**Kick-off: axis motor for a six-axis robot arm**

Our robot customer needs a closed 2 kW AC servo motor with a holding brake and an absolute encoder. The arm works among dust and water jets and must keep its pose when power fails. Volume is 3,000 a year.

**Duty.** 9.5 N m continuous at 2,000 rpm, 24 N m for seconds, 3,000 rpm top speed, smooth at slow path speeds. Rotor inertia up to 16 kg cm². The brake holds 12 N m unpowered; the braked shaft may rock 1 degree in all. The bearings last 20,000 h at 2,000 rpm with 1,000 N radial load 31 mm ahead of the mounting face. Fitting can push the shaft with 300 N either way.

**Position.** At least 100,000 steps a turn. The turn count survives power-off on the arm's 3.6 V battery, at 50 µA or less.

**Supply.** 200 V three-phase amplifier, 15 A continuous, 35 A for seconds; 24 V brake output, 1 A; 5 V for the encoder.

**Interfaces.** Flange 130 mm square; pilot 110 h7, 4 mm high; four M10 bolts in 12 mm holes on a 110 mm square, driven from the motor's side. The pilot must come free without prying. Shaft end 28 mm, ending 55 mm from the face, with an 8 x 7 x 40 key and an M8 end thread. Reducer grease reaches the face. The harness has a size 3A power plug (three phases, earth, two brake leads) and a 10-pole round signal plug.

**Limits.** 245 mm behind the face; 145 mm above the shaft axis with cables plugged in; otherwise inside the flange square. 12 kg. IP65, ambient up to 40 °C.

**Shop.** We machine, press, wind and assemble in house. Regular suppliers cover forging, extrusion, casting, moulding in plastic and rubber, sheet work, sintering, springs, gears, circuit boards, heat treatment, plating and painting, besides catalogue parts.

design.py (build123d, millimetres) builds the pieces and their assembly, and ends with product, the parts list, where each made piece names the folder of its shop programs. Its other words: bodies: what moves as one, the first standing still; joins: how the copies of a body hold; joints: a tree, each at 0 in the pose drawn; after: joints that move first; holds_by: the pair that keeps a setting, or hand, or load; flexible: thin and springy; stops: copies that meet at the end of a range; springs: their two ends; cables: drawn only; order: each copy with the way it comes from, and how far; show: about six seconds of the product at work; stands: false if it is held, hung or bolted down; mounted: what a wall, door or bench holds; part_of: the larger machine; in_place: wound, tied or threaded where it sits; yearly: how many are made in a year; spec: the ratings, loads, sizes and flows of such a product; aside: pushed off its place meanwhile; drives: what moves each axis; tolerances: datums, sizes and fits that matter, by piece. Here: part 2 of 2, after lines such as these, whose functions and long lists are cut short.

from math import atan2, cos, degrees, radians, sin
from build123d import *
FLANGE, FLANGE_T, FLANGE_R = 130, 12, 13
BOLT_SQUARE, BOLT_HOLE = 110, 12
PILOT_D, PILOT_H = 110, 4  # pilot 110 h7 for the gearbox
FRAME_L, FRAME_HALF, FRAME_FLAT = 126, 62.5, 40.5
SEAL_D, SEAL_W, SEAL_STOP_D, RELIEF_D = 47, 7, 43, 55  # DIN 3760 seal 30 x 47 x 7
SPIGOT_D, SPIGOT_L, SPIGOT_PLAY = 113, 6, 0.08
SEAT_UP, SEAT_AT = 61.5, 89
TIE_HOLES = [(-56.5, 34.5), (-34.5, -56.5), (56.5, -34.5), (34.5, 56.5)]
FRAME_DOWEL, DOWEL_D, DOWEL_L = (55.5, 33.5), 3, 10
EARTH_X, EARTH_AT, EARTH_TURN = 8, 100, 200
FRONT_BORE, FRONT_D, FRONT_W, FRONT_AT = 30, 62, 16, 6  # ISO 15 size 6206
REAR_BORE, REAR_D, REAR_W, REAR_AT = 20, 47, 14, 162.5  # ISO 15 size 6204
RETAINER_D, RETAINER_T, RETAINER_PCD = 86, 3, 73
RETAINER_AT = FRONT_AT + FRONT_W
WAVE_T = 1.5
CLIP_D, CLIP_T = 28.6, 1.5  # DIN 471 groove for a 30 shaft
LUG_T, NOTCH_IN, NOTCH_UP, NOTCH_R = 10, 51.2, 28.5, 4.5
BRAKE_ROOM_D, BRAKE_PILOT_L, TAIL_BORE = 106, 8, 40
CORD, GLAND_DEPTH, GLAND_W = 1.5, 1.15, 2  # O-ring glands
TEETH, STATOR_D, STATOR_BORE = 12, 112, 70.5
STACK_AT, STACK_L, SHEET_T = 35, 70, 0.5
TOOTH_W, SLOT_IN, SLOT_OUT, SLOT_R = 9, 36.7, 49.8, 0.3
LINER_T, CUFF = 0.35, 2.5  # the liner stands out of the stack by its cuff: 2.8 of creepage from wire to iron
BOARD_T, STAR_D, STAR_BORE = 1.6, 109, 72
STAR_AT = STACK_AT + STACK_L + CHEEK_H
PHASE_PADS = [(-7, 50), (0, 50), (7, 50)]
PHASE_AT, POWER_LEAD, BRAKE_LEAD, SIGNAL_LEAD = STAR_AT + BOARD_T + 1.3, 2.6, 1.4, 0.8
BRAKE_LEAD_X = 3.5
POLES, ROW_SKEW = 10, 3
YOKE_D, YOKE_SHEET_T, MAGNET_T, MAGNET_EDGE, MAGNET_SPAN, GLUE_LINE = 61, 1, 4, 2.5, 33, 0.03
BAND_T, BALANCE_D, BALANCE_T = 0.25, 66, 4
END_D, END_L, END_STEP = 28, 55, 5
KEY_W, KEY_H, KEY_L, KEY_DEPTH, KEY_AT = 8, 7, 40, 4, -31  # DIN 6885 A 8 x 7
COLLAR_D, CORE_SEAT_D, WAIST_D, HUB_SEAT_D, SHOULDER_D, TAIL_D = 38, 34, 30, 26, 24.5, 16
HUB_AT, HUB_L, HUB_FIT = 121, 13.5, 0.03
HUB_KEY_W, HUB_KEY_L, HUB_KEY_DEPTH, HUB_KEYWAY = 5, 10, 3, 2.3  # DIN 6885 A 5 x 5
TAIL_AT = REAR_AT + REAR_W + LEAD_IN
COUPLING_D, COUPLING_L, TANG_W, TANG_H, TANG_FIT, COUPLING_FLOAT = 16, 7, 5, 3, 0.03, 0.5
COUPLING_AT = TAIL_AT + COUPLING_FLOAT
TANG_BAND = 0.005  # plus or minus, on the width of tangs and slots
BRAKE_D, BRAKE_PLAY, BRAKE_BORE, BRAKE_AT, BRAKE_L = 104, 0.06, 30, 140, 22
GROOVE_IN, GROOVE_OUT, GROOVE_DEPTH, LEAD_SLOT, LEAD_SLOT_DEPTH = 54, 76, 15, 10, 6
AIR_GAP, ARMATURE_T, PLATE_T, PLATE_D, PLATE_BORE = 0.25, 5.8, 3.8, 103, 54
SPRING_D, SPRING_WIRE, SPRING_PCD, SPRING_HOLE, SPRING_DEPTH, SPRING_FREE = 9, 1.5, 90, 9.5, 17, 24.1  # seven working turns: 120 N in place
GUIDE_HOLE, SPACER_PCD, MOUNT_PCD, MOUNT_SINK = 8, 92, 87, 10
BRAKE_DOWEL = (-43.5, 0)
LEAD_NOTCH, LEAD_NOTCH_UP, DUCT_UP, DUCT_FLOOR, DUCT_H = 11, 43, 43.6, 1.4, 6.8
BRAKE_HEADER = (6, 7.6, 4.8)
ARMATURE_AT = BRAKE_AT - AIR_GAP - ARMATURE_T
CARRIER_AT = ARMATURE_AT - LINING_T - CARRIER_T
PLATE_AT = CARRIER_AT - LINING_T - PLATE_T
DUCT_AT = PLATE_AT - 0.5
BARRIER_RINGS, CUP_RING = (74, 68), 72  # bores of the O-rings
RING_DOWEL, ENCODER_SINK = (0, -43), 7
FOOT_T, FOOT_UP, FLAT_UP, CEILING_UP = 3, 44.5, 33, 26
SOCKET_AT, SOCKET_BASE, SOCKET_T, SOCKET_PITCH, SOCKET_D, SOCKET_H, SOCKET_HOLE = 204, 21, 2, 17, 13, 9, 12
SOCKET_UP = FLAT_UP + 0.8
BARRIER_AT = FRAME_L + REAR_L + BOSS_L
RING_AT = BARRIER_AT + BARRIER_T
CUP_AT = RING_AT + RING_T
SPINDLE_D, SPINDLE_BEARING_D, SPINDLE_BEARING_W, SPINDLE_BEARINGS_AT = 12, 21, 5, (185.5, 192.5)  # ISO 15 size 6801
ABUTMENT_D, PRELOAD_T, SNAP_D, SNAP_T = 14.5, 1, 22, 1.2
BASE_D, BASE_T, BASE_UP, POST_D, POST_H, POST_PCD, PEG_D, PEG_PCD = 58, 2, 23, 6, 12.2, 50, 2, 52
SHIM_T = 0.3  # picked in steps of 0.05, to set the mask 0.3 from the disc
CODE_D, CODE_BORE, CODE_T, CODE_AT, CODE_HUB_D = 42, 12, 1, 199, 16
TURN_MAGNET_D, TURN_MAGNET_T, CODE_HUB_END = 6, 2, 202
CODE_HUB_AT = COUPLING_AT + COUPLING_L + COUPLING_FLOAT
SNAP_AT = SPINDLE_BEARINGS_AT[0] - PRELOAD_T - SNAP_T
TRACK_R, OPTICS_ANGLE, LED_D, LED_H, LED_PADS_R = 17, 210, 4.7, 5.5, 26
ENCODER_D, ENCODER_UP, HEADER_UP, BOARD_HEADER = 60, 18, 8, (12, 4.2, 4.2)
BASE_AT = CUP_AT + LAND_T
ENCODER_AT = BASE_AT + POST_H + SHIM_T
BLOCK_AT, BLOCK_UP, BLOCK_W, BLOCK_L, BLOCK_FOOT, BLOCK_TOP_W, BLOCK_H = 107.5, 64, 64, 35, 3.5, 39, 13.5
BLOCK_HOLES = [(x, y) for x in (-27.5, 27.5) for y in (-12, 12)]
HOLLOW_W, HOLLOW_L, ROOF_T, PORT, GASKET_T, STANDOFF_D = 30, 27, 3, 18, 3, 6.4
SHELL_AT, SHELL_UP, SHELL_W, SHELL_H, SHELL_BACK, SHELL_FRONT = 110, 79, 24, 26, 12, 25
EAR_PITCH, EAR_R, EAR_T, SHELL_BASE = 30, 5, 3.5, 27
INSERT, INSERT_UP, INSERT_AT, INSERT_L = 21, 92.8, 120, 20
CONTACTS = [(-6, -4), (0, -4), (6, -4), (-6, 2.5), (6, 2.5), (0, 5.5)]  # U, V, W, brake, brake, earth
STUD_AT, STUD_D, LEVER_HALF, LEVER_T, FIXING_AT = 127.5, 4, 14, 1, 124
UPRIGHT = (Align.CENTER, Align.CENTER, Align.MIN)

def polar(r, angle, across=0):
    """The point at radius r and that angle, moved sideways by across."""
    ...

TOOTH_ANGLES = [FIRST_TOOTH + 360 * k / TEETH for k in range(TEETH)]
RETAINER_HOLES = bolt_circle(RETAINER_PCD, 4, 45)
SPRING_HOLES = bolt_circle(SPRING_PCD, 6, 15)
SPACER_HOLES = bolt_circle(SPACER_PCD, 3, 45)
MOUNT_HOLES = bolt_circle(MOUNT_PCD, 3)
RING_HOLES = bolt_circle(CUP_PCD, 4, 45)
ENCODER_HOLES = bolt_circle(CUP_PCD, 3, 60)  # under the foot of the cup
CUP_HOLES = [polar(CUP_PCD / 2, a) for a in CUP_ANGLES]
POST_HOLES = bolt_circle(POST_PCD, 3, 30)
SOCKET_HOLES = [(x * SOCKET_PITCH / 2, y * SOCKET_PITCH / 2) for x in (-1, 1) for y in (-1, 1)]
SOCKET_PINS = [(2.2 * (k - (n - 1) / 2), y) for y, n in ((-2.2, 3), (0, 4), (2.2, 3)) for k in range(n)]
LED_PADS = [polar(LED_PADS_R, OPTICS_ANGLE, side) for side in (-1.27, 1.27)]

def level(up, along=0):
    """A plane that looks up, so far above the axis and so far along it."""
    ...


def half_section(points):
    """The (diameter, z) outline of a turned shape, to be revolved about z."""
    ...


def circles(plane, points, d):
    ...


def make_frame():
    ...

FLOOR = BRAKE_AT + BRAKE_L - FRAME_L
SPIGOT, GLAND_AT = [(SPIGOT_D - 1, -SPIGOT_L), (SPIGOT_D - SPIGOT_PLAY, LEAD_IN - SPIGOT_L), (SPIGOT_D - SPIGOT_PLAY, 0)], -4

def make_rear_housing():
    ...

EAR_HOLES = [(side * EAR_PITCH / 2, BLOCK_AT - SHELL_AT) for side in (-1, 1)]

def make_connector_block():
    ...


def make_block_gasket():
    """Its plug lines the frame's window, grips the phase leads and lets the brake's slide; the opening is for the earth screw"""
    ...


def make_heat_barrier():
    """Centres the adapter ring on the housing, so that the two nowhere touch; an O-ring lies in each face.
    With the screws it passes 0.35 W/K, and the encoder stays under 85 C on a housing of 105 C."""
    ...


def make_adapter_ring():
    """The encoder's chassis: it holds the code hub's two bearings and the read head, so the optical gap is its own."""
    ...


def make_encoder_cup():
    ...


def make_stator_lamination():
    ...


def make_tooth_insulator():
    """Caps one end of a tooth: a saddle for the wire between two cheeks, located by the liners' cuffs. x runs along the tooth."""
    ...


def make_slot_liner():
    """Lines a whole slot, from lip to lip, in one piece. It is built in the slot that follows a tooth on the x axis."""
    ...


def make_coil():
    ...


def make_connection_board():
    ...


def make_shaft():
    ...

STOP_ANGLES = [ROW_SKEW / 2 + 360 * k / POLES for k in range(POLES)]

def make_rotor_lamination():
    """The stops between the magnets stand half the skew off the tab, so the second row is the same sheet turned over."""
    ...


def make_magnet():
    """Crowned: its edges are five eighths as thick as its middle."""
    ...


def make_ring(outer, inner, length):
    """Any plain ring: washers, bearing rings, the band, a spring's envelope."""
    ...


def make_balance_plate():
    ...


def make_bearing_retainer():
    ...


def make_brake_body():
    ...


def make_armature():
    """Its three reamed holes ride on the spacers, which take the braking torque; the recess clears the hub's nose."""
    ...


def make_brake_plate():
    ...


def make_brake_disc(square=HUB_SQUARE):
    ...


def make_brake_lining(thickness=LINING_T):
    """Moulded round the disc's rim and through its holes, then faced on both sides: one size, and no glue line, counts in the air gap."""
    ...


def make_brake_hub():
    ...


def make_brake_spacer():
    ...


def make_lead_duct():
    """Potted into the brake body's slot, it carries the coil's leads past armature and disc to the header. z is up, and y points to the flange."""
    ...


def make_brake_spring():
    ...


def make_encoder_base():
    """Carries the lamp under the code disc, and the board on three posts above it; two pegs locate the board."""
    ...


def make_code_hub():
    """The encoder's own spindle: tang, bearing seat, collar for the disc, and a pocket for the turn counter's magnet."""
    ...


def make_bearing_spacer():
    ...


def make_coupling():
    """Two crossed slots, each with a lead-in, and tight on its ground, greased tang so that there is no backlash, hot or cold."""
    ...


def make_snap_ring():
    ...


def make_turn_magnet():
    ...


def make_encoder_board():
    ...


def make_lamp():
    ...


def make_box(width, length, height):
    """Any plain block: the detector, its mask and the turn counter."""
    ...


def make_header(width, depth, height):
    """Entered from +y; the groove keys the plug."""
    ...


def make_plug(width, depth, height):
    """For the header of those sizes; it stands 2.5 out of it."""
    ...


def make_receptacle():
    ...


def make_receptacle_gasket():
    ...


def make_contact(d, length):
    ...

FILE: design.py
# ---------------------------------------------------------------- power connector

def eared_base():
    with BuildSketch() as base:
        side = [(SHELL_W / 2 + 1, -SHELL_BASE / 2), (EAR_PITCH / 2 + EAR_R + 1, 0), (SHELL_W / 2 + 1, SHELL_BASE / 2)]
        Polygon(*side, *[(-x, -y) for x, y in side], align=None)
        fillet(base.vertices(), EAR_R)
        RectangleRounded(PORT, PORT, 3, mode=Mode.SUBTRACT)
        with GridLocations(EAR_PITCH, 0, 2, 1):
            Circle(1.7, mode=Mode.SUBTRACT)
    return base.sketch


def make_connector_shell():
    """z is up, and the mouth looks along -y."""
    middle = INSERT_UP - SHELL_UP
    with BuildPart() as shell:
        with BuildSketch(Plane.XZ.offset(-SHELL_BACK)):
            with Locations((0, middle)):
                RectangleRounded(SHELL_W, 2 * (SHELL_H - middle), 3.5)
        extrude(amount=SHELL_BACK + SHELL_FRONT)
        fillet(shell.faces().sort_by(Axis.Y)[-1].edges(), 1.5)
        with BuildSketch():
            RectangleRounded(SHELL_W, 2 * SHELL_BACK, 1.5)
        extrude(amount=middle)
        extrude(eared_base(), amount=EAR_T)
        with BuildSketch(Plane.XZ.offset(2 - SHELL_BACK)):
            with Locations((0, middle)):
                RectangleRounded(INSERT + 0.1, INSERT + 0.1, 2.5)
        extrude(amount=SHELL_BACK + SHELL_FRONT, mode=Mode.SUBTRACT)
        with BuildSketch():
            RectangleRounded(PORT, PORT, 3)
        extrude(amount=middle, mode=Mode.SUBTRACT)
        for side in (-1, 1):
            stud = [(SHELL_AT - STUD_AT, middle)]
            extrude(circles(Plane.YZ.offset(side * SHELL_W / 2), stud, STUD_D), amount=side * 3)
            extrude(circles(Plane.YZ.offset(side * LEVER_HALF), stud, STUD_D + 1), amount=side * 1.2)
        with Locations((0, SHELL_AT - FIXING_AT, SHELL_H)):
            CounterBoreHole(1.6, 2.9, 1.2, depth=4)
    return shell.part


def make_connector_gasket():
    with BuildPart() as gasket:
        extrude(eared_base(), amount=1.8)
    return gasket.part


def make_connector_seal():
    with BuildPart() as seal:
        with BuildSketch():
            RectangleRounded(SHELL_W - 0.4, SHELL_W, 3.5)
            RectangleRounded(INSERT, INSERT, 2.5, mode=Mode.SUBTRACT)
        extrude(amount=1.5)
    return seal.part


def make_pin_insert():
    with BuildPart() as insert:
        with BuildSketch():
            RectangleRounded(INSERT, INSERT, 2.5)
        extrude(amount=INSERT_L)
        with BuildSketch(Plane.XY.offset(INSERT_L)):
            RectangleRounded(INSERT - 2.4, INSERT - 2.4, 1.5)
            with Locations((0, -INSERT / 2)):
                Rectangle(7, 5.4, mode=Mode.SUBTRACT)
        extrude(amount=-12, mode=Mode.SUBTRACT)
        extrude(circles(Plane.XY, CONTACTS, 2.5), amount=INSERT_L, mode=Mode.SUBTRACT)
        extrude(circles(level(INSERT / 2, FIXING_AT - INSERT_AT), [(0, 0)], 3), amount=-3.4, mode=Mode.SUBTRACT)
    return insert.part


def make_connector_lever():
    """Two hooked arms, a bridge and a thumb tab. It turns about x; y points to the rear and z is up."""
    with BuildPart() as lever:
        with BuildSketch(Plane.YZ.offset(LEVER_HALF - LEVER_T), Plane.YZ.offset(-LEVER_HALF)):
            with BuildLine():
                ThreePointArc((0, 4.3), (9, 1), (14.5, -7.5))
                Polyline((14.5, -7.5), (18, -6.2), (21, -13.2), (11, -17.4))
                ThreePointArc((11, -17.4), (6, -18.8), (1, -19.2))
                ThreePointArc((1, -19.2), (-1.2, -17.5), (0.5, -15.4))
                Line((0.5, -15.4), (5.5, -13.5))
                ThreePointArc((5.5, -13.5), (4, -7.6), (-1, -4))
                Line((-1, -4), (0, 4.3))
            make_face()
            Circle(4.3)
            Circle(STUD_D / 2 + 0.05, mode=Mode.SUBTRACT)
            with BuildLine(mode=Mode.PRIVATE):
                relief = ThreePointArc((4.6, -2.4), (7.8, -5.6), (9.5, -10.2))
            SlotArc(relief, 1.8, mode=Mode.SUBTRACT)
        extrude(amount=LEVER_T, dir=(1, 0, 0))
        with BuildSketch(Plane.YZ):
            Polygon((18, -6.2), (17.1, -6.6), (20.1, -13.5), (21, -13.2), align=None)
        extrude(amount=LEVER_HALF, both=True)
        folds = lever.edges().filter_by(lambda edge: 2 * LEVER_T < edge.length < LEVER_HALF).sort_by(Axis.Y)[-2:]
        fillet(folds, 0.9 * LEVER_T)
        with BuildSketch(Plane.YZ):
            with BuildLine():
                Polyline((22.2, -16), (21, -13.2), (20.1, -13.5), (21.3, -16.4))
                ThreePointArc((21.3, -16.4), (24.8, -18.7), (29.5, -18.4))
                Line((29.5, -18.4), (29.2, -17.4))
                ThreePointArc((29.2, -17.4), (25, -17.7), (22.2, -16))
            make_face()
        extrude(amount=8, both=True)
        fillet(lever.edges().filter_by(lambda e: e.length < 1.1).sort_by(Axis.Y)[-2:], 3)
    return lever.part


def make_earth_terminal():
    """A ring tongue with its barrel bent upright."""
    with BuildPart() as terminal:
        with BuildSketch():
            Circle(4)
            Rectangle(9, 4, align=(Align.MIN, Align.CENTER))
            Circle(2.15, mode=Mode.SUBTRACT)
        extrude(amount=0.8)
        with Locations((9, 0)):
            Cylinder(2, 7, align=UPRIGHT)
    return terminal.part


# ---------------------------------------------------------------- standard parts

def shank(d, length):
    return [(d, 0.12 * d - length), (0.76 * d, -length), (0, -length)]


def hexagon(z, across):
    with BuildSketch(Plane.XY.offset(z)) as socket:
        RegularPolygon(across / 2, 6, major_radius=False)
    return socket.sketch


def make_cap_screw(d, length):
    head, key = {3: (5.5, 2.5), 4: (7, 3)}[d]
    with BuildPart() as screw:
        revolve(half_section([(0, d), (0.9 * head, d), (head, 0.9 * d), (head, 0), (d, 0), *shank(d, length)]), Axis.Z)
        extrude(hexagon(d, key), amount=-0.55 * d, mode=Mode.SUBTRACT)
    return screw.part


def make_pan_screw(d, length):
    head, height = {2: (4, 1.6), 2.5: (5, 2.1), 3: (5.6, 2.4), 4: (8, 3.1)}[d]
    with BuildPart() as screw:
        revolve(half_section([(0, height), (head, height), (head, 0), (d, 0), *shank(d, length)]), Axis.Z)
        fillet(screw.edges().filter_by(GeomType.CIRCLE).sort_by(Axis.Z)[-1], 0.5 * height)
        with BuildSketch(Plane.XY.offset(height)):
            Rectangle(0.55 * head, 0.14 * head)
            Rectangle(0.14 * head, 0.55 * head)
        extrude(amount=-0.55 * height, mode=Mode.SUBTRACT)
    return screw.part


def make_countersunk_screw(d, length):
    with BuildPart() as screw:
        revolve(half_section([(0, 0), (2.24 * d, 0), (d, -0.62 * d), *shank(d, length)]), Axis.Z)
        extrude(hexagon(0, 2), amount=-1.3, mode=Mode.SUBTRACT)
    return screw.part


def make_insert_screw():
    with BuildPart() as screw:
        revolve(half_section([(0, 1.2), (5.2, 1.2), (5.2, 0), (3, 0), *shank(3, 3.6)]), Axis.Z)
        with Locations((0, 0, 1.2)):
            Box(0.9, 6, 1.2, mode=Mode.SUBTRACT)
    return screw.part


def make_dowel(d):
    with BuildPart() as dowel:
        Cylinder(d / 2, DOWEL_L, align=UPRIGHT)
        chamfer(dowel.edges().filter_by(GeomType.CIRCLE), d / 10)
    return dowel.part


def make_key(width, height, length):
    with BuildPart() as key:
        with BuildSketch():
            SlotOverall(length, width, rotation=90)
        extrude(amount=height)
    return key.part


def make_circlip():
    with BuildPart() as clip:
        with BuildSketch():
            with Locations((0, -0.6)):
                Circle(CLIP_D / 2 + 2.9)
            with Locations((0, 16.6)):
                RectangleRounded(11, 5, 1.5)
            Circle(CLIP_D / 2, mode=Mode.SUBTRACT)
            Rectangle(2, CLIP_D, align=(Align.CENTER, Align.MIN), mode=Mode.SUBTRACT)
            with Locations((-3.2, 16.6), (3.2, 16.6)):
                Circle(1, mode=Mode.SUBTRACT)
        extrude(amount=CLIP_T)
    return clip.part


def make_oil_seal():
    """Its lip faces the gearbox."""
    with BuildPart() as seal:
        revolve(half_section([(SEAL_D, 0), (SEAL_D, SEAL_W), (FRONT_BORE + 2, SEAL_W), (FRONT_BORE - 0.6, 2), (FRONT_BORE + 1, 1),
                              (FRONT_BORE + 5, 1), (FRONT_BORE + 5, SEAL_W - 2), (SEAL_D - 4, SEAL_W - 2), (SEAL_D - 4, 0)]), Axis.Z)
    return seal.part


def make_o_ring(bore):
    with BuildPart() as ring:
        Torus((bore + CORD) / 2, CORD / 2)
    return ring.part


# ---------------------------------------------------------------- assembly

def spot(x, up, station):
    """A point of the product."""
    return [x, -station, FLANGE / 2 + up]


def at(station, point=(0, 0), turn=0, back=False):
    """Places a piece along the shaft; back turns it over, to look at the flange."""
    return Location(spot(*point, station), (90, 0, 0)) * Rot(0, 0, turn) * Rot(180 * back, 0, 0)


def on(up, station, point=(0, 0), turn=0):
    """Stands a piece upright on top of the motor."""
    return Location(spot(point[0], up, station - point[1]), (0, 0, turn))


SHEETS, YOKE_SHEETS = round(STACK_L / SHEET_T), round(STACK_L / YOKE_SHEET_T)
SLOT_MIDDLE = (SLOT_IN + SLOT_OUT) / 2
ROTOR_D = YOKE_D + 2 * MAGNET_T

if __name__ == "__main__":
    stator_sheet, rotor_sheet, insulator, liner = make_stator_lamination(), make_rotor_lamination(), make_tooth_insulator(), make_slot_liner()
    coil, magnet, balance_plate = make_coil(), make_magnet(), make_balance_plate()
    spring, spacer, dowel, encoder_screw = make_brake_spring(), make_brake_spacer(), make_dowel(DOWEL_D), make_countersunk_screw(3, 12)
    m4x20, m3x16, m3x12, retainer_screw = make_cap_screw(4, 20), make_cap_screw(3, 16), make_cap_screw(3, 12), make_countersunk_screw(3, 10)
    cup_screw, board_screw, socket_screw, ear_screw = make_pan_screw(2.5, 8), make_pan_screw(2.5, 18), make_pan_screw(2, 6), make_pan_screw(3, 12)
    tie_washer, block_washer, ring_washer, cup_washer = make_ring(8, 4.3, 0.8), make_ring(7, 3.2, 0.5), make_ring(6, 3.2, 0.5), make_ring(5, 2.7, 0.5)
    power_contact, signal_contact, ear_washer, shim = make_contact(2.5, INSERT_L - 1), make_contact(0.8, 10.5), make_ring(6, 3.2, 0.4), make_ring(6, 3, SHIM_T)
    spindle_outer, spindle_inner = make_ring(SPINDLE_BEARING_D, 15, SPINDLE_BEARING_W), make_ring(14.9, SPINDLE_D, SPINDLE_BEARING_W)
    assembly = Compound(children=[
        at(0) * make_frame(),  # Frame
        at(FRAME_L) * make_rear_housing(),  # Rear housing
        at(FRAME_L + GLAND_AT + GLAND_W / 2) * make_o_ring(SPIGOT_D - 2 * CORD),  # Housing O-ring
        *[at(FRAME_L + LUG_T, p) * tie_washer for p in TIE_HOLES],  # Housing washer
        *[at(FRAME_L + LUG_T + 0.8, p) * m4x20 for p in TIE_HOLES],  # Housing screw
        *[at(s, p) * dowel for s, p in ((FRAME_L - 6, FRAME_DOWEL), (FRAME_L + FLOOR - 4, BRAKE_DOWEL), (BARRIER_AT - 4, RING_DOWEL))],  # Dowel
        at(-PILOT_H) * make_oil_seal(),  # Oil seal
        at(FRONT_AT) * make_ring(FRONT_D, 40.4, FRONT_W),  # Front bearing outer
        at(FRONT_AT) * make_ring(40.3, FRONT_BORE, FRONT_W),  # Front bearing inner
        at(RETAINER_AT) * make_bearing_retainer(),  # Bearing retainer
        *[at(RETAINER_AT + RETAINER_T - 0.04, p) * retainer_screw for p in RETAINER_HOLES],  # Retainer screw
        at(REAR_AT) * make_ring(REAR_D, 28.7, REAR_W),  # Rear bearing outer
        at(REAR_AT) * make_ring(28.6, REAR_BORE, REAR_W),  # Rear bearing inner
        at(REAR_AT + REAR_W) * make_ring(REAR_D - 0.6, TAIL_BORE, WAVE_T),  # Wave washer
        *[at(STACK_AT + k * SHEET_T) * stator_sheet for k in range(SHEETS)],  # Stator lamination
        *[at(STACK_AT + STACK_L * rear, polar(SLOT_MIDDLE, a), a, not rear) * insulator for rear in (0, 1) for a in TOOTH_ANGLES],  # Tooth insulator
        *[at(STACK_AT + STACK_L / 2, turn=a) * liner for a in TOOTH_ANGLES],  # Slot liner
        *[at(STACK_AT - CUFF, turn=a) * coil for a in TOOTH_ANGLES],  # Stator coil
        at(STAR_AT) * make_connection_board(),  # Connection board
        at(0) * make_shaft(),  # Shaft
        on(END_D / 2 - KEY_DEPTH, KEY_AT) * make_key(KEY_W, KEY_H, KEY_L),  # Key
        at(FRONT_AT - CLIP_T) * make_circlip(),  # Circlip
        *[at(STACK_AT + (k + over) * YOKE_SHEET_T, turn=180 * over, back=over) * rotor_sheet for k in range(YOKE_SHEETS) for over in [k >= YOKE_SHEETS / 2]],  # Rotor lamination
        *[at(STACK_AT + row * STACK_L / 2, turn=a + 180 / POLES - row * ROW_SKEW) * magnet for row in (0, 1) for a in STOP_ANGLES],  # Rotor magnet
        at(STACK_AT) * make_ring(ROTOR_D + 2 * BAND_T, ROTOR_D, STACK_L),  # Retaining band
        *[at(s) * balance_plate for s in (STACK_AT - BALANCE_T, STACK_AT + STACK_L)],  # Balance plate
        on(HUB_SEAT_D / 2 - HUB_KEY_DEPTH, HUB_AT + HUB_L / 2) * make_key(HUB_KEY_W, HUB_KEY_W, HUB_KEY_L),  # Hub key
        at(HUB_AT, turn=45) * make_brake_hub(),  # Brake hub
        at(CARRIER_AT, turn=45) * make_brake_disc(),  # Brake disc
        at(CARRIER_AT, turn=45) * make_brake_lining(),  # Brake lining
        at(BRAKE_AT) * make_brake_body(),  # Brake body
        at(BRAKE_AT + 0.5) * make_ring(GROOVE_OUT - 0.4, GROOVE_IN + 0.4, GROOVE_DEPTH - 0.5),  # Brake coil
        on(DUCT_UP, DUCT_AT) * make_lead_duct(),  # Lead duct
        on(DUCT_UP + DUCT_FLOOR, DUCT_AT + BRAKE_HEADER[1] / 2) * make_header(*BRAKE_HEADER),  # Brake header
        on(DUCT_UP + DUCT_FLOOR, DUCT_AT + BRAKE_HEADER[1] / 2) * make_plug(*BRAKE_HEADER),  # Brake plug
        *[at(BRAKE_AT + MOUNT_SINK, p, back=True) * m4x20 for p in MOUNT_HOLES],  # Brake screw
        *[at(BRAKE_AT - AIR_GAP, p) * spring for p in SPRING_HOLES],  # Brake spring
        at(ARMATURE_AT) * make_armature(),  # Armature
        *[at(PLATE_AT + PLATE_T, p) * spacer for p in SPACER_HOLES],  # Brake spacer
        at(PLATE_AT) * make_brake_plate(),  # Brake plate
        *[at(PLATE_AT, p, back=True) * m4x20 for p in SPACER_HOLES],  # Plate screw
        at(BARRIER_AT) * make_heat_barrier(),  # Heat barrier
        at(BARRIER_AT + GLAND_DEPTH / 2) * make_o_ring(BARRIER_RINGS[0]),  # Barrier O-ring
        at(RING_AT - GLAND_DEPTH / 2) * make_o_ring(BARRIER_RINGS[1]),  # Encoder O-ring
        at(CUP_AT + GLAND_DEPTH / 2) * make_o_ring(CUP_RING),  # Cup O-ring
        at(COUPLING_AT) * make_coupling(),  # Coupling
        at(RING_AT) * make_adapter_ring(),  # Adapter ring
        *[at(CUP_AT - 0.14, p) * encoder_screw for p in ENCODER_HOLES],  # Encoder screw
        *[at(s) * spindle_outer for s in SPINDLE_BEARINGS_AT],  # Encoder bearing outer
        *[at(s) * spindle_inner for s in SPINDLE_BEARINGS_AT],  # Encoder bearing inner
        at(SPINDLE_BEARINGS_AT[0] + SPINDLE_BEARING_W) * make_bearing_spacer(),  # Bearing spacer
        at(SNAP_AT + SNAP_T) * make_ring(SPINDLE_BEARING_D - 0.4, 17, PRELOAD_T),  # Encoder wave washer
        at(SNAP_AT) * make_snap_ring(),  # Snap ring
        at(BASE_AT) * make_encoder_base(),  # Encoder base
        at(BASE_AT + BASE_T, polar(TRACK_R, OPTICS_ANGLE)) * make_lamp(),  # Encoder LED
        at(CODE_HUB_AT) * make_code_hub(),  # Code hub
        at(CODE_HUB_END - TURN_MAGNET_T) * make_turn_magnet(),  # Turn magnet
        at(CODE_AT) * make_ring(CODE_D, CODE_BORE, CODE_T),  # Code disc
        at(ENCODER_AT, polar(TRACK_R, OPTICS_ANGLE), OPTICS_ANGLE, True) * make_box(6, 6, 1.7),  # Detector
        at(ENCODER_AT - 1.7, polar(TRACK_R, OPTICS_ANGLE), OPTICS_ANGLE, True) * make_box(5, 5, 1),  # Detector mask
        *[at(BASE_AT + POST_H, p) * shim for p in POST_HOLES],  # Board shim
        at(ENCODER_AT) * make_encoder_board(),  # Encoder board
        at(ENCODER_AT + BOARD_T) * make_box(3, 3, 1),  # Turn counter
        *[at(ENCODER_AT + BOARD_T, p) * board_screw for p in POST_HOLES],  # Board screw
        at(ENCODER_AT + BOARD_T, (0, HEADER_UP)) * make_header(*BOARD_HEADER),  # Board header
        at(ENCODER_AT + BOARD_T, (0, HEADER_UP)) * make_plug(*BOARD_HEADER),  # Board plug
        at(CUP_AT) * make_encoder_cup(),  # Encoder cup
        *[at(CUP_AT + FOOT_T, p) * ring_washer for p in RING_HOLES],  # Ring washer
        *[at(CUP_AT + FOOT_T + 0.5, p) * m3x16 for p in RING_HOLES],  # Ring screw
        *[at(CUP_AT + FOOT_T, p) * cup_washer for p in CUP_HOLES],  # Cup washer
        *[at(CUP_AT + FOOT_T + 0.5, p) * cup_screw for p in CUP_HOLES],  # Cup screw
        on(FLAT_UP - 0.1, SOCKET_AT) * make_receptacle_gasket(),  # Receptacle gasket
        on(SOCKET_UP, SOCKET_AT) * make_receptacle(),  # Encoder receptacle
        *[on(SOCKET_UP - 4, SOCKET_AT, p) * signal_contact for p in SOCKET_PINS],  # Signal contact
        *[on(SOCKET_UP + SOCKET_T, SOCKET_AT, p) * socket_screw for p in SOCKET_HOLES],  # Receptacle screw
        on(SEAT_UP, EARTH_AT, (EARTH_X, 0), EARTH_TURN) * make_earth_terminal(),  # Earth terminal
        on(SEAT_UP + 0.8, EARTH_AT, (EARTH_X, 0)) * make_ring(8, 4.3, 0.5),  # Earth washer
        on(SEAT_UP + 1.3, EARTH_AT, (EARTH_X, 0)) * make_pan_screw(4, 6),  # Earth screw
        on(SEAT_UP - 0.25, BLOCK_AT) * make_block_gasket(),  # Block gasket
        on(BLOCK_UP, BLOCK_AT) * make_connector_block(),  # Connector block
        *[on(BLOCK_UP + BLOCK_FOOT, BLOCK_AT, p) * block_washer for p in BLOCK_HOLES],  # Block washer
        *[on(BLOCK_UP + BLOCK_FOOT + 0.5, BLOCK_AT, p) * m3x12 for p in BLOCK_HOLES],  # Block screw
        on(BLOCK_UP + BLOCK_H - 0.15, SHELL_AT) * make_connector_gasket(),  # Connector gasket
        on(SHELL_UP, SHELL_AT) * make_connector_shell(),  # Connector shell
        on(INSERT_UP, STUD_AT, turn=180) * make_connector_lever(),  # Connector lever
        *[on(SHELL_UP + EAR_T, BLOCK_AT, p) * ear_washer for p in EAR_HOLES],  # Connector washer
        *[on(SHELL_UP + EAR_T + 0.4, BLOCK_AT, p) * ear_screw for p in EAR_HOLES],  # Connector screw
        at(INSERT_AT, (0, INSERT_UP)) * make_pin_insert(),  # Pin insert
        *[at(INSERT_AT, (x, INSERT_UP + y)) * power_contact for x, y in CONTACTS],  # Power contact
        at(SHELL_AT + SHELL_FRONT, (0, INSERT_UP)) * make_connector_seal(),  # Connector seal
        on(SHELL_UP + SHELL_H - 1.2, FIXING_AT) * make_insert_screw(),  # Insert screw
    ])


def copies(name, count, first=1):
    return [f"{name}-{k}" for k in range(first, first + count)]


def made(name, material, finish, **more):
    return {name: {"folder": name.lower().replace(" ", "_"), "material": material, "finish": finish, **more}}


def put(names, way, travel):
    return {"put": [names] if isinstance(names, str) else names, "from": way, "travel": travel}


def lead(d, colour, *points):
    """A wire through (x, level, station, direction) points."""
    return {"d": d, "finish": f"{colour} plastic", "through": [["stator", spot(x, up, station), way] for x, up, station, way in points]}


def into(contact, station):
    """The last two points of a lead that has risen at that station."""
    return [(contact[0], INSERT_UP + contact[1], s, REAR) for s in (station + 9, INSERT_AT)]


FRONT, REAR, UP, DOWN = [0, 1, 0], [0, -1, 0], [0, 0, 1], [0, 0, -1]
STATOR_STACK, ROTOR_STACK = copies("Stator lamination", SHEETS), copies("Rotor lamination", YOKE_SHEETS)
COILS, MAGNETS = copies("Stator coil", TEETH), copies("Rotor magnet", 2 * POLES)
POWER_HOUSING = "angled bulkhead connector housing with locking lever, size 3A"
RECEPTACLE = "10-pole flange receptacle JN2AS10ML, 3 A"
BARREL_X, BARREL_AT = EARTH_X + polar(9, EARTH_TURN)[0], EARTH_AT - polar(9, EARTH_TURN)[1]
BOW_UP, BOW_AT = SHELL_UP + 1, PHASE_AT - 10  # the power leads bow forward, so that their contacts reach out of the shell's mouth
BOW_MIDDLE = ((BLOCK_UP + BOW_UP) / 2, (PHASE_AT + BOW_AT) / 2, [0, *polar(1, 26)])
BRAKE_LEAD_UP = DUCT_UP + DUCT_FLOOR + 2.2
# Each brake lead lies in a loop in the block, which pays out 30 mm: the rear housing is drawn back so far to reach the plug
SERVICE_LOOP = [(5, 68.6, PHASE_AT - 4.3, FRONT), (11.2, 68, 101, FRONT), (2.8, 70.3, 101, REAR), (3, 75, 105.5, UP), (3, BOW_UP + 6, BOW_AT, UP)]
PLUG_AT = ENCODER_AT + BOARD_T + 2
# The signal leads lie in a loop behind the board, so that the cup comes off before they are unplugged
LOOP = [(22.5, PLUG_AT + 4, REAR), (17.5, PLUG_AT + 9, DOWN), (-12, PLUG_AT + 9, DOWN), (-15, PLUG_AT + 6, FRONT), (-12, PLUG_AT + 3, UP),
        (14, PLUG_AT + 6, UP), (17, PLUG_AT + 3, FRONT), (14, PLUG_AT, DOWN), (HEADER_UP + 4.6, PLUG_AT, DOWN)]
LEVER_RANGE = [-5.5, 159]
LEVER_DOWN = {"Connector lever-1": [0, 0, -7]}
OUTWARD = [cos(radians(OPTICS_ANGLE)), 0, sin(radians(OPTICS_ANGLE))]

product = {
    "name": "Robot-axis AC servo motor, 2 kW, with holding brake and absolute encoder",
    "yearly": 3000,
    "part_of": "six-axis robot arm",
    "pieces": {
        **made("Frame", "aluminium A356", "black paint"),
        **made("Rear housing", "aluminium A356", "black paint"),
        **made("Connector block", "aluminium A380", "black paint"),
        **made("Encoder cup", "aluminium A380", "black paint"),
        **made("Adapter ring", "aluminium 6061-T6", "aluminium"),
        **made("Heat barrier", "PPS-GF40", "black plastic"),
        **made("Block gasket", "rubber NBR", "black rubber"),
        **made("Bearing retainer", "mild steel S235", "zinc steel"),
        **made("Stator lamination", "electrical steel M400-50A", "steel"),
        **made("Tooth insulator", "PBT-GF30 V0", "#e6dfc8 plastic"),
        **made("Slot liner", "PET", "white plastic"),
        **made("Stator coil", "copper", "copper", flexible=True),  # soft only while it is wound, rigid once impregnated
        **made("Connection board", "FR4", "green plastic"),
        **made("Shaft", "steel C45", "steel"),
        **made("Rotor lamination", "steel DC01", "steel"),
        **made("Balance plate", "stainless steel 303", "stainless steel"),
        **made("Brake hub", "steel C45", "blackened steel"),
        **made("Brake disc", "stainless steel 304", "stainless steel"),
        **made("Brake lining", "bakelite", "#5a4632 plastic"),
        **made("Brake body", "mild steel S235", "zinc steel"),
        **made("Brake spring", "spring steel", "steel"),
        **made("Armature", "mild steel S235", "steel"),
        **made("Brake spacer", "stainless steel 303", "stainless steel"),
        **made("Brake plate", "mild steel S235", "steel"),
        **made("Lead duct", "PBT-GF30 V0", "#e6dfc8 plastic"),
        **made("Encoder base", "PPS-GF40", "black plastic"),
        **made("Code hub", "stainless steel 303", "stainless steel"),
        **made("Bearing spacer", "stainless steel 303", "stainless steel"),
        **made("Encoder board", "FR4", "green plastic"),
        "Front bearing outer": {"bought": "sealed ball bearing 6206-2RS, 30 x 62 x 16", "finish": "steel", "grams": 140},
        "Front bearing inner": {"bought": "sealed ball bearing 6206-2RS, 30 x 62 x 16", "finish": "steel", "grams": 60},
        "Rear bearing outer": {"bought": "BEARING 6204"},
        "Rear bearing inner": {"bought": "BEARING 6204"},
        "Encoder bearing outer": {"bought": "BEARING 6801"},
        "Encoder bearing inner": {"bought": "BEARING 6801"},
        "Encoder wave washer": {"bought": "wave spring washer for a 21 bore, 1.8 free, 20 N at 1", "material": "spring steel", "finish": "blackened steel", "grams": 0.2},
        "Snap ring": {"bought": "snap ring for a 21 bore, SB 21 x 1.2", "material": "spring steel", "finish": "blackened steel", "flexible": True},
        "Coupling": {"bought": "Oldham coupling disc 16 x 7, PEEK", "finish": "#b9a98c plastic", "grams": 1.2},
        "Turn magnet": {"bought": "SmCo disc magnet 6 x 2, magnetised across", "finish": "nickel", "grams": 0.5},
        "Board shim": {"bought": "shim washer DIN 988 3 x 6 x 0.3", "finish": "steel", "grams": 0.05},
        "Wave washer": {"bought": "wave spring washer for a 47 bore, 3 free, 130 N at 1.5", "material": "spring steel", "finish": "blackened steel", "grams": 2},
        "Circlip": {"bought": "circlip DIN 471 30 x 1.5", "material": "spring steel", "finish": "blackened steel", "flexible": True},
        "Oil seal": {"bought": "shaft lip seal DIN 3760 A 30 x 47 x 7", "material": "rubber FKM", "finish": "#4a2f24 rubber"},
        "Key": {"bought": "parallel key DIN 6885 A 8 x 7 x 40", "material": "steel C45", "finish": "steel"},
        "Hub key": {"bought": "parallel key DIN 6885 A 5 x 5 x 10", "material": "steel C45", "finish": "steel"},
        "Rotor magnet": {"bought": "NdFeB N42SH arc segment, nickel plated", "finish": "nickel", "grams": 17},
        "Retaining band": {"bought": "resin-impregnated glass banding tape, 0.25 thick", "finish": "#d8cf9e plastic", "grams": 7},
        "Brake coil": {"bought": "potted solenoid coil 24 V 19 W, 30 ohm", "finish": "copper", "grams": 180},
        "Brake header": {"bought": "2-pole locking header, 2 mm pitch, 3 A, 150 C", "finish": "#e6dfc8 plastic", "grams": 0.3},
        "Brake plug": {"bought": "2-pole keyed plug, 2 mm pitch, 3 A, 150 C", "finish": "white plastic", "grams": 0.2},
        "Housing O-ring": {"bought": "ORING 110x1.5", "material": "rubber NBR"},
        "Barrier O-ring": {"bought": "ORING 74x1.5", "material": "rubber NBR"},
        "Encoder O-ring": {"bought": "ORING 68x1.5", "material": "rubber NBR"},
        "Cup O-ring": {"bought": "ORING 72x1.5", "material": "rubber NBR"},
        "Code disc": {"bought": "chrome-on-glass code disc 42 x 12 x 1, 17 bit", "material": "glass", "finish": "clear"},

        "Detector mask": {"bought": "chrome-on-glass reticle 5 x 5 x 1", "material": "glass", "finish": "clear"},
        "Detector": {"bought": "opto encoder chip, 17 bit, with amplifiers, real-time interpolator, lamp control and SPI, 5 V, 110 C", "finish": "black plastic", "grams": 0.2},
        "Turn counter": {"bought": "Hall turn counter chip 3 x 3 x 1, 3.6 V, 0.03 mA, 110 C", "finish": "black plastic", "grams": 0.03},
        "Encoder LED": {"bought": "collimated infrared emitter 850 nm, 20 mA, TO-18", "finish": "nickel", "grams": 0.3},
        "Board header": {"bought": "JST GH 7-pole side-entry socket, 1 A", "finish": "#e6dfc8 plastic", "grams": 0.3},
        "Board plug": {"bought": "JST GH 7-pole keyed plug, 1 A", "finish": "white plastic", "grams": 0.2},
        "Encoder receptacle": {"bought": RECEPTACLE, "finish": "black plastic", "grams": 4},
        "Signal contact": {"bought": RECEPTACLE, "finish": "gold", "grams": 0.05},
        "Receptacle gasket": {"bought": "flange gasket for a JN2 receptacle", "material": "rubber NBR", "finish": "black rubber"},
        "Connector shell": {"bought": POWER_HOUSING, "material": "zinc", "finish": "#7d7b78 paint", "grams": 48},
        "Connector lever": {"bought": POWER_HOUSING, "finish": "zinc steel", "grams": 7},
        "Connector seal": {"bought": "profile gasket, size 3A", "material": "rubber NBR", "finish": "black rubber"},
        "Connector gasket": {"bought": "flange gasket, size 3A", "material": "rubber NBR", "finish": "black rubber"},
        "Pin insert": {"bought": "male connector insert Q 5/0, five poles and earth, 16 A 400 V", "finish": "#c4bdac plastic", "grams": 7,
                       "threads": [{"male": False, "d": 3, "pitch": 0.5, "from": [0, INSERT / 2, FIXING_AT - INSERT_AT], "to": [0, INSERT / 2 - 3.4, FIXING_AT - INSERT_AT]}]},
        "Power contact": {"bought": "male connector insert Q 5/0, five poles and earth, 16 A 400 V", "finish": "silver", "grams": 1},
        "Insert screw": {"bought": "slotted sealing screw M3 for a size 3A insert", "finish": "zinc steel", "grams": 0.4,
                         "threads": [{"male": True, "d": 3, "pitch": 0.5, "from": [0, 0, 0], "to": [0, 0, -3.6]}]},
        "Earth terminal": {"bought": "right-angle ring terminal M4, 2 mm2", "material": "copper", "finish": "tin"},
        "Earth washer": {"bought": "toothed lock washer DIN 6798 A 4.3", "finish": "zinc steel", "grams": 0.2},
        "Earth screw": {"bought": "ISO7045 M4x6"},
        "Dowel": {"bought": "ISO2338 3x10"},
        # Every screw without a lock washer goes in with thread locker
        "Retainer screw": {"bought": "ISO10642 M3x10"},
        "Brake screw": {"bought": "ISO4762 M4x20"},
        "Plate screw": {"bought": "ISO4762 M4x20"},
        "Encoder screw": {"bought": "ISO10642 M3x12", "finish": "stainless steel"},
        "Board screw": {"bought": "ISO7045 M2.5x18"},
        "Housing screw": {"bought": "ISO4762 M4x20", "finish": "blackened steel"},
        "Housing washer": {"bought": "conical lock washer 4.3 x 8 x 0.8", "finish": "blackened steel", "grams": 0.2},
        "Ring screw": {"bought": "ISO4762 M3x16", "finish": "blackened steel"},  # blackened A2 stainless, which passes little heat
        "Ring washer": {"bought": "small washer ISO 7092 M3", "finish": "blackened steel", "grams": 0.1},
        "Cup screw": {"bought": "ISO7045 M2.5x8", "finish": "blackened steel"},
        "Cup washer": {"bought": "small washer ISO 7092 M2.5", "finish": "blackened steel", "grams": 0.05},
        "Receptacle screw": {"bought": "ISO7045 M2x6", "finish": "blackened steel"},
        "Block screw": {"bought": "ISO4762 M3x12", "finish": "blackened steel"},
        # The washers' teeth bite bare metal: through them and their screws, block and shell are earthed to the frame
        "Block washer": {"bought": "toothed contact washer 3.2 x 7 x 0.5", "finish": "blackened steel", "grams": 0.1},
        "Connector washer": {"bought": "toothed lock washer DIN 6798 A 3.2", "finish": "blackened steel", "grams": 0.05},
        "Connector screw": {"bought": "ISO7045 M3x12", "finish": "blackened steel"},
    },
    "bodies": {
        "stator": ["Frame-1"],
        "rotor": ["Shaft-1", "Key-1", "Hub key-1", "Circlip-1", "Front bearing inner-1", "Rear bearing inner-1", *ROTOR_STACK, *MAGNETS, "Retaining band-1",
                  *copies("Balance plate", 2), "Brake hub-1", "Brake disc-1", "Brake lining-1",
                  "Coupling-1", "Code hub-1", *copies("Encoder bearing inner", 2), "Bearing spacer-1", "Code disc-1", "Turn magnet-1"],
        "armature": ["Armature-1"],
        "lever": ["Connector lever-1"],
    },
    "joins": [
        *[[sheet, "Frame-1", "press"] for sheet in STATOR_STACK],  # shrunk in
        # The sheets' bonding varnish is baked under a clamp, before the stack is lined and wound
        *[[a, b, "glue"] for a, b in zip(STATOR_STACK, STATOR_STACK[1:])],
        *[[f"Tooth insulator-{k + 1}", STATOR_STACK[-(k // TEETH)], "glue"] for k in range(2 * TEETH)],
        *[[liner, STATOR_STACK[SHEETS // 2], "glue"] for liner in copies("Slot liner", TEETH)],
        *[[COILS[k % TEETH], f"Tooth insulator-{k + 1}", "glue"] for k in range(2 * TEETH)],
        *[[coil, "Connection board-1", "solder"] for coil in COILS],
        # Sheets and balance plates are pressed on with anaerobic retaining compound for 175 C, which fills what play a punched bore leaves
        *[[piece, "Shaft-1", "press"] for piece in [*ROTOR_STACK, *copies("Balance plate", 2), "Brake hub-1", "Front bearing inner-1", "Rear bearing inner-1"]],
        *[[key, "Shaft-1", "press"] for key in ("Key-1", "Hub key-1")],  # P9 seats, drawn at their nominal width
        *[[magnet, ROTOR_STACK[YOKE_SHEETS // 4 + k // POLES * YOKE_SHEETS // 2], "glue"] for k, magnet in enumerate(MAGNETS)],
        *[["Retaining band-1", magnet, "glue"] for magnet in MAGNETS],
        ["Brake lining-1", "Brake disc-1", "overmould"],
        ["Brake coil-1", "Brake body-1", "glue"],
        ["Lead duct-1", "Brake body-1", "glue"],
        ["Brake header-1", "Lead duct-1", "glue"],
        ["Brake plug-1", "Brake header-1", "press"],
        # Seal and pins are sold oversize for H8 and H7 holes; they are drawn at their nominal size
        ["Oil seal-1", "Frame-1", "press"],
        ["Dowel-1", "Frame-1", "press"],
        ["Dowel-2", "Rear housing-1", "press"],
        ["Dowel-3", "Rear housing-1", "press"],
        *[[ring, "Code hub-1", "press"] for ring in copies("Encoder bearing inner", 2)],
        ["Code disc-1", "Code hub-1", "glue"],
        ["Turn magnet-1", "Code hub-1", "glue"],
        ["Encoder LED-1", "Encoder base-1", "glue"],
        ["Detector-1", "Encoder board-1", "solder"],
        ["Turn counter-1", "Encoder board-1", "solder"],
        ["Detector mask-1", "Detector-1", "glue"],
        ["Board header-1", "Encoder board-1", "solder"],
        ["Board plug-1", "Board header-1", "press"],
        ["Connector seal-1", "Connector shell-1", "glue"],
    ],
    "joints": [
        {"name": "shaft", "type": "hinge", "on": "stator", "moves": "rotor", "at": spot(0, 0, FRONT_AT + FRONT_W / 2), "axis": FRONT, "after": {"brake": AIR_GAP}},
        {"name": "brake", "type": "slide", "on": "stator", "moves": "armature", "at": spot(0, 0, ARMATURE_AT), "axis": REAR, "range": [0, AIR_GAP]},
        {"name": "lever", "type": "hinge", "on": "stator", "moves": "lever", "at": spot(0, INSERT_UP, STUD_AT), "axis": [-1, 0, 0], "range": LEVER_RANGE,
         "holds_by": ["Connector lever-1", "Connector shell-1"]},
    ],
    "stops": [
        {"joint": "brake", "at": 0, "between": ["Armature-1", "Brake lining-1"]},
        {"joint": "brake", "at": AIR_GAP, "between": ["Armature-1", "Brake body-1"]},
        {"joint": "lever", "at": LEVER_RANGE[0], "between": ["Connector lever-1", "Connector block-1"]},
        {"joint": "lever", "at": LEVER_RANGE[1], "between": ["Connector lever-1", "Connector shell-1"]},
    ],
    "springs": [{"copy": f"Brake spring-{k + 1}", "from": ["stator", spot(*p, BRAKE_AT + SPRING_DEPTH)], "to": ["armature", spot(*p, BRAKE_AT - AIR_GAP)]}
                for k, p in enumerate(SPRING_HOLES)],
    "drives": [{"joint": "shaft", "by": ["Stator coil-1", "Rotor magnet-1"], "rated": 9.5, "peak": 24, "speed": 18000, "brake": True}],
    # Rails, all from the robot's controller, which holds their fuses, the overload trip and the brake's surge suppressor:
    #   200 V three-phase, 11 A rated, 14 A at stall and 29 A for seconds, from the amplifier: contacts 1 to 3, 2 mm2 leads, connection board, coils in star.
    #   Earth: contact 6, 2 mm2 lead, ring terminal on the frame; from there through bare standoffs and toothed washers to block and shell.
    #   24 V, 0.8 A, from the brake output, which the stop circuit opens along with the amplifier: contacts 4 and 5, 0.5 mm2 leads, keyed plug, brake coil.
    #   5 V, 0.15 A at most, and the 3.6 V backup battery, 0.03 mA: receptacle, seven leads (5 V, 0 V, serial pair, battery pair, shield), encoder board; two leads to its LED.
    "cables": [
        *[lead(POWER_LEAD, colour, (x, up, PHASE_AT, UP), (x, BLOCK_UP, PHASE_AT, UP), ((x + contact[0]) / 2, *BOW_MIDDLE),
               (contact[0], BOW_UP, BOW_AT, UP), *into(contact, BOW_AT))
          for colour, (x, up), contact in zip(("red", "white", "black"), PHASE_PADS, CONTACTS)],
        *[lead(BRAKE_LEAD, "yellow", (side, GROOVE_OUT / 2 - 0.2, BRAKE_AT + 3.5, UP), (side, BRAKE_LEAD_UP - 4.5, BRAKE_AT + 3.5, UP),
               (side, BRAKE_LEAD_UP, BRAKE_AT - 1, FRONT), (side, BRAKE_LEAD_UP, DUCT_AT + BRAKE_HEADER[1], FRONT)) for side in (-1, 1)],
        *[lead(BRAKE_LEAD, "yellow", (side, BRAKE_LEAD_UP, DUCT_AT - 2.5, FRONT), (side * BRAKE_LEAD_X, BRAKE_LEAD_UP + 5.5, PHASE_AT, UP),
               (side * BRAKE_LEAD_X, BLOCK_UP + 0.3, PHASE_AT, UP), *[(side * x, *point) for x, *point in SERVICE_LOOP], *into(contact, BOW_AT))
          for side, contact in zip((-1, 1), CONTACTS[3:])],
        lead(POWER_LEAD, "green", (BARREL_X, SEAT_UP + 7, BARREL_AT, UP), (0, INSERT_UP - 3.5, BARREL_AT, UP), *into(CONTACTS[5], BARREL_AT)),
        *[lead(SIGNAL_LEAD, colour, (x, SOCKET_UP - 4, SOCKET_AT - y, DOWN), *[(1.25 * (k - 3), *point) for point in LOOP])
          for k, (colour, (x, y)) in enumerate(zip(("green", "grey", "orange", "blue", "brown", "black", "red"), sorted(SOCKET_PINS[:7])))],
        *[lead(SIGNAL_LEAD, colour, (*polar(TRACK_R + LED_D / 2, OPTICS_ANGLE, side), BASE_AT + BASE_T + 1, OUTWARD), (*pad, BASE_AT + BASE_T + 6, REAR), (*pad, ENCODER_AT, REAR))
          for colour, side, pad in zip(("black", "red"), (-0.6, 0.6), LED_PADS)],
    ],
    "order": [
        {"put": ["Frame-1"]},
        put("Dowel-1", REAR, 20),
        put(["Front bearing outer-1", "Front bearing inner-1"], REAR, 130),
        put("Bearing retainer-1", REAR, 120),
        put(copies("Retainer screw", 4), REAR, 120),
        {"group": "wound stator", "steps": [
            {"put": STATOR_STACK[:1]},
            *[put(sheet, REAR, 5) for sheet in STATOR_STACK[1:]],
            put(copies("Slot liner", TEETH), REAR, 80),
            put(copies("Tooth insulator", TEETH), FRONT, 15),
            put(copies("Tooth insulator", TEETH, TEETH + 1), REAR, 15),
            {"put": COILS, "in_place": "wound"},
            put("Connection board-1", REAR, 15)]},
        put("@wound stator", REAR, 110),  # on a mandrel keyed to a slot mouth; the barrel is induction-heated to 160 C, the flange kept cool
        {"group": "rotor", "steps": [
            {"put": ["Shaft-1"]},
            put("Balance plate-1", REAR, 180),
            *[put(sheet, REAR, 180) for sheet in ROTOR_STACK[:YOKE_SHEETS // 2]],
            put(MAGNETS[:POLES], REAR, 180),
            *[put(sheet, REAR, 140) for sheet in ROTOR_STACK[YOKE_SHEETS // 2:]],
            put(MAGNETS[POLES:], REAR, 140),
            put("Balance plate-2", REAR, 110),
            {"put": ["Retaining band-1"], "in_place": "wound"},
            put("Hub key-1", UP, 40),
            put("Brake hub-1", REAR, 90)]},
        {"group": "friction disc", "steps": [{"put": ["Brake disc-1"]}, put("Brake lining-1", FRONT, 10)]},  # moulded on
        {"group": "rear end", "steps": [
            {"put": ["Rear housing-1"]},
            put("Dowel-2", FRONT, 60),
            put("Dowel-3", REAR, 20),
            put("Wave washer-1", FRONT, 70),
            put(["Rear bearing outer-1", "Rear bearing inner-1"], FRONT, 70),
            put("Brake body-1", FRONT, 60),
            put(copies("Brake screw", 3), FRONT, 60),
            put("Brake coil-1", FRONT, 50),
            put("Lead duct-1", FRONT, 50),
            put("Brake header-1", FRONT, 30),
            put(copies("Brake spring", 6), FRONT, 50),
            put("Armature-1", FRONT, 40),
            put(copies("Brake spacer", 3), FRONT, 40),
            put("@friction disc", FRONT, 30),  # centred on a mandrel until the plate is screwed down
            put("Brake plate-1", FRONT, 30),
            put(copies("Plate screw", 3), FRONT, 40),
            put("Housing O-ring-1", FRONT, 20),
            # Upright, with the brake released through its header: the hub enters the disc in full view. A sleeve through the tail bore backs the inner ring
            put("@rotor", FRONT, 70),
            put("Brake plug-1", FRONT, 10)]},  # its leads hang through the frame's window, and it is plugged just before the joint closes
        put("@rear end", REAR, 200),  # pressed home on the shaft's tail; a sleeve through the seal's bore backs the front inner ring
        put(copies("Housing washer", 4), REAR, 80),
        put(copies("Housing screw", 4), REAR, 90),
        put("Circlip-1", FRONT, 70),
        put("Oil seal-1", FRONT, 70),
        put("Key-1", UP, 70),
        put("Earth terminal-1", UP, 20),
        put("Earth washer-1", UP, 20),
        put("Earth screw-1", UP, 20),
        put("Block gasket-1", UP, 20),
        put("Connector block-1", UP, 20),
        put(copies("Block washer", 4), UP, 20),
        put(copies("Block screw", 4), UP, 30),
        put("Connector gasket-1", UP, 20),
        {"group": "power connector", "steps": [
            {"put": ["Connector shell-1", "Connector lever-1"]},
            {**put(["Pin insert-1", *copies("Power contact", 6)], REAR, 45), "aside": LEVER_DOWN},
            put("Insert screw-1", UP, 20),
            {**put("Connector seal-1", REAR, 30), "aside": LEVER_DOWN}]},
        put("@power connector", UP, 30),
        put(copies("Connector washer", 2), UP, 30),
        put(copies("Connector screw", 2), UP, 40),
        {"group": "spindle", "steps": [
            {"put": ["Code hub-1"]},
            put(["Encoder bearing outer-2", "Encoder bearing inner-2"], FRONT, 25),
            put("Bearing spacer-1", FRONT, 20),
            put(["Encoder bearing outer-1", "Encoder bearing inner-1"], FRONT, 20),
            put("Turn magnet-1", REAR, 10)]},
        {"group": "encoder head", "steps": [
            {"put": ["Encoder board-1"]}, put("Detector-1", FRONT, 10), put("Detector mask-1", FRONT, 10), put("Turn counter-1", REAR, 10), put("Board header-1", REAR, 10)]},
        # The encoder is built, centred, shimmed and tried on the bench, and goes on to the motor as a unit
        {"group": "encoder", "steps": [
            {"put": ["Adapter ring-1"]},
            put("@spindle", FRONT, 30),
            put("Encoder wave washer-1", FRONT, 15),
            put("Snap ring-1", FRONT, 15),
            put("Encoder base-1", REAR, 30),
            put("Encoder LED-1", REAR, 30),
            put("Code disc-1", REAR, 10),
            put(copies("Board shim", 3), REAR, 10),
            put("@encoder head", REAR, 20),
            put(copies("Board screw", 3), REAR, 30)]},
        put("Coupling-1", REAR, 20),
        put("Barrier O-ring-1", REAR, 30),
        put("Heat barrier-1", REAR, 30),
        put("Encoder O-ring-1", REAR, 30),
        put("@encoder", REAR, 30),
        put(copies("Encoder screw", 3), REAR, 40),  # the zero is then written to the controller, with the cup still off
        put("Board plug-1", UP, 100),
        put("Cup O-ring-1", REAR, 30),
        {"group": "cup", "steps": [
            {"put": ["Encoder cup-1"]},
            put("Receptacle gasket-1", UP, 20),
            put(["Encoder receptacle-1", *copies("Signal contact", 10)], UP, 25),
            put(copies("Receptacle screw", 4), UP, 25)]},
        put("@cup", REAR, 40),
        put(copies("Cup washer", 4) + copies("Ring washer", 4), REAR, 40),
        put(copies("Cup screw", 4) + copies("Ring screw", 4), REAR, 50),
    ],
    "show": [
        {"move": {"lever": 85}, "seconds": 1},
        {"move": {"brake": AIR_GAP}, "seconds": 0.3},
        {"move": {"shaft": 1080}, "seconds": 2.2},
        {"move": {"shaft": 0}, "seconds": 2.2},
        {"move": {"brake": 0}, "seconds": 0.3},
    ],
    # The width of each tang is gauged across its flats: one is the datum, and the other is held to it
    "tolerances": {
        "Shaft": {"datums": [[0, TANG_W / 2, TAIL_AT + TANG_H / 2]], "features": [{"at": [0, -TANG_W / 2, TAIL_AT + TANG_H / 2], "place": TANG_BAND}]},
        "Code hub": {"datums": [[TANG_W / 2, 0, -TANG_H / 2]], "features": [{"at": [-TANG_W / 2, 0, -TANG_H / 2], "place": TANG_BAND}]},
    },
    "stands": False,
    "mounted": ["Frame-1"],
    "spec": {"grams": 12000, "volts": 200, "watts": 2000, "ip": 65, "mates": [["Frame-1", f"holes {BOLT_SQUARE}"]],
             "loads": [{"joint": "shaft", "newton_metres": 24}]},
}
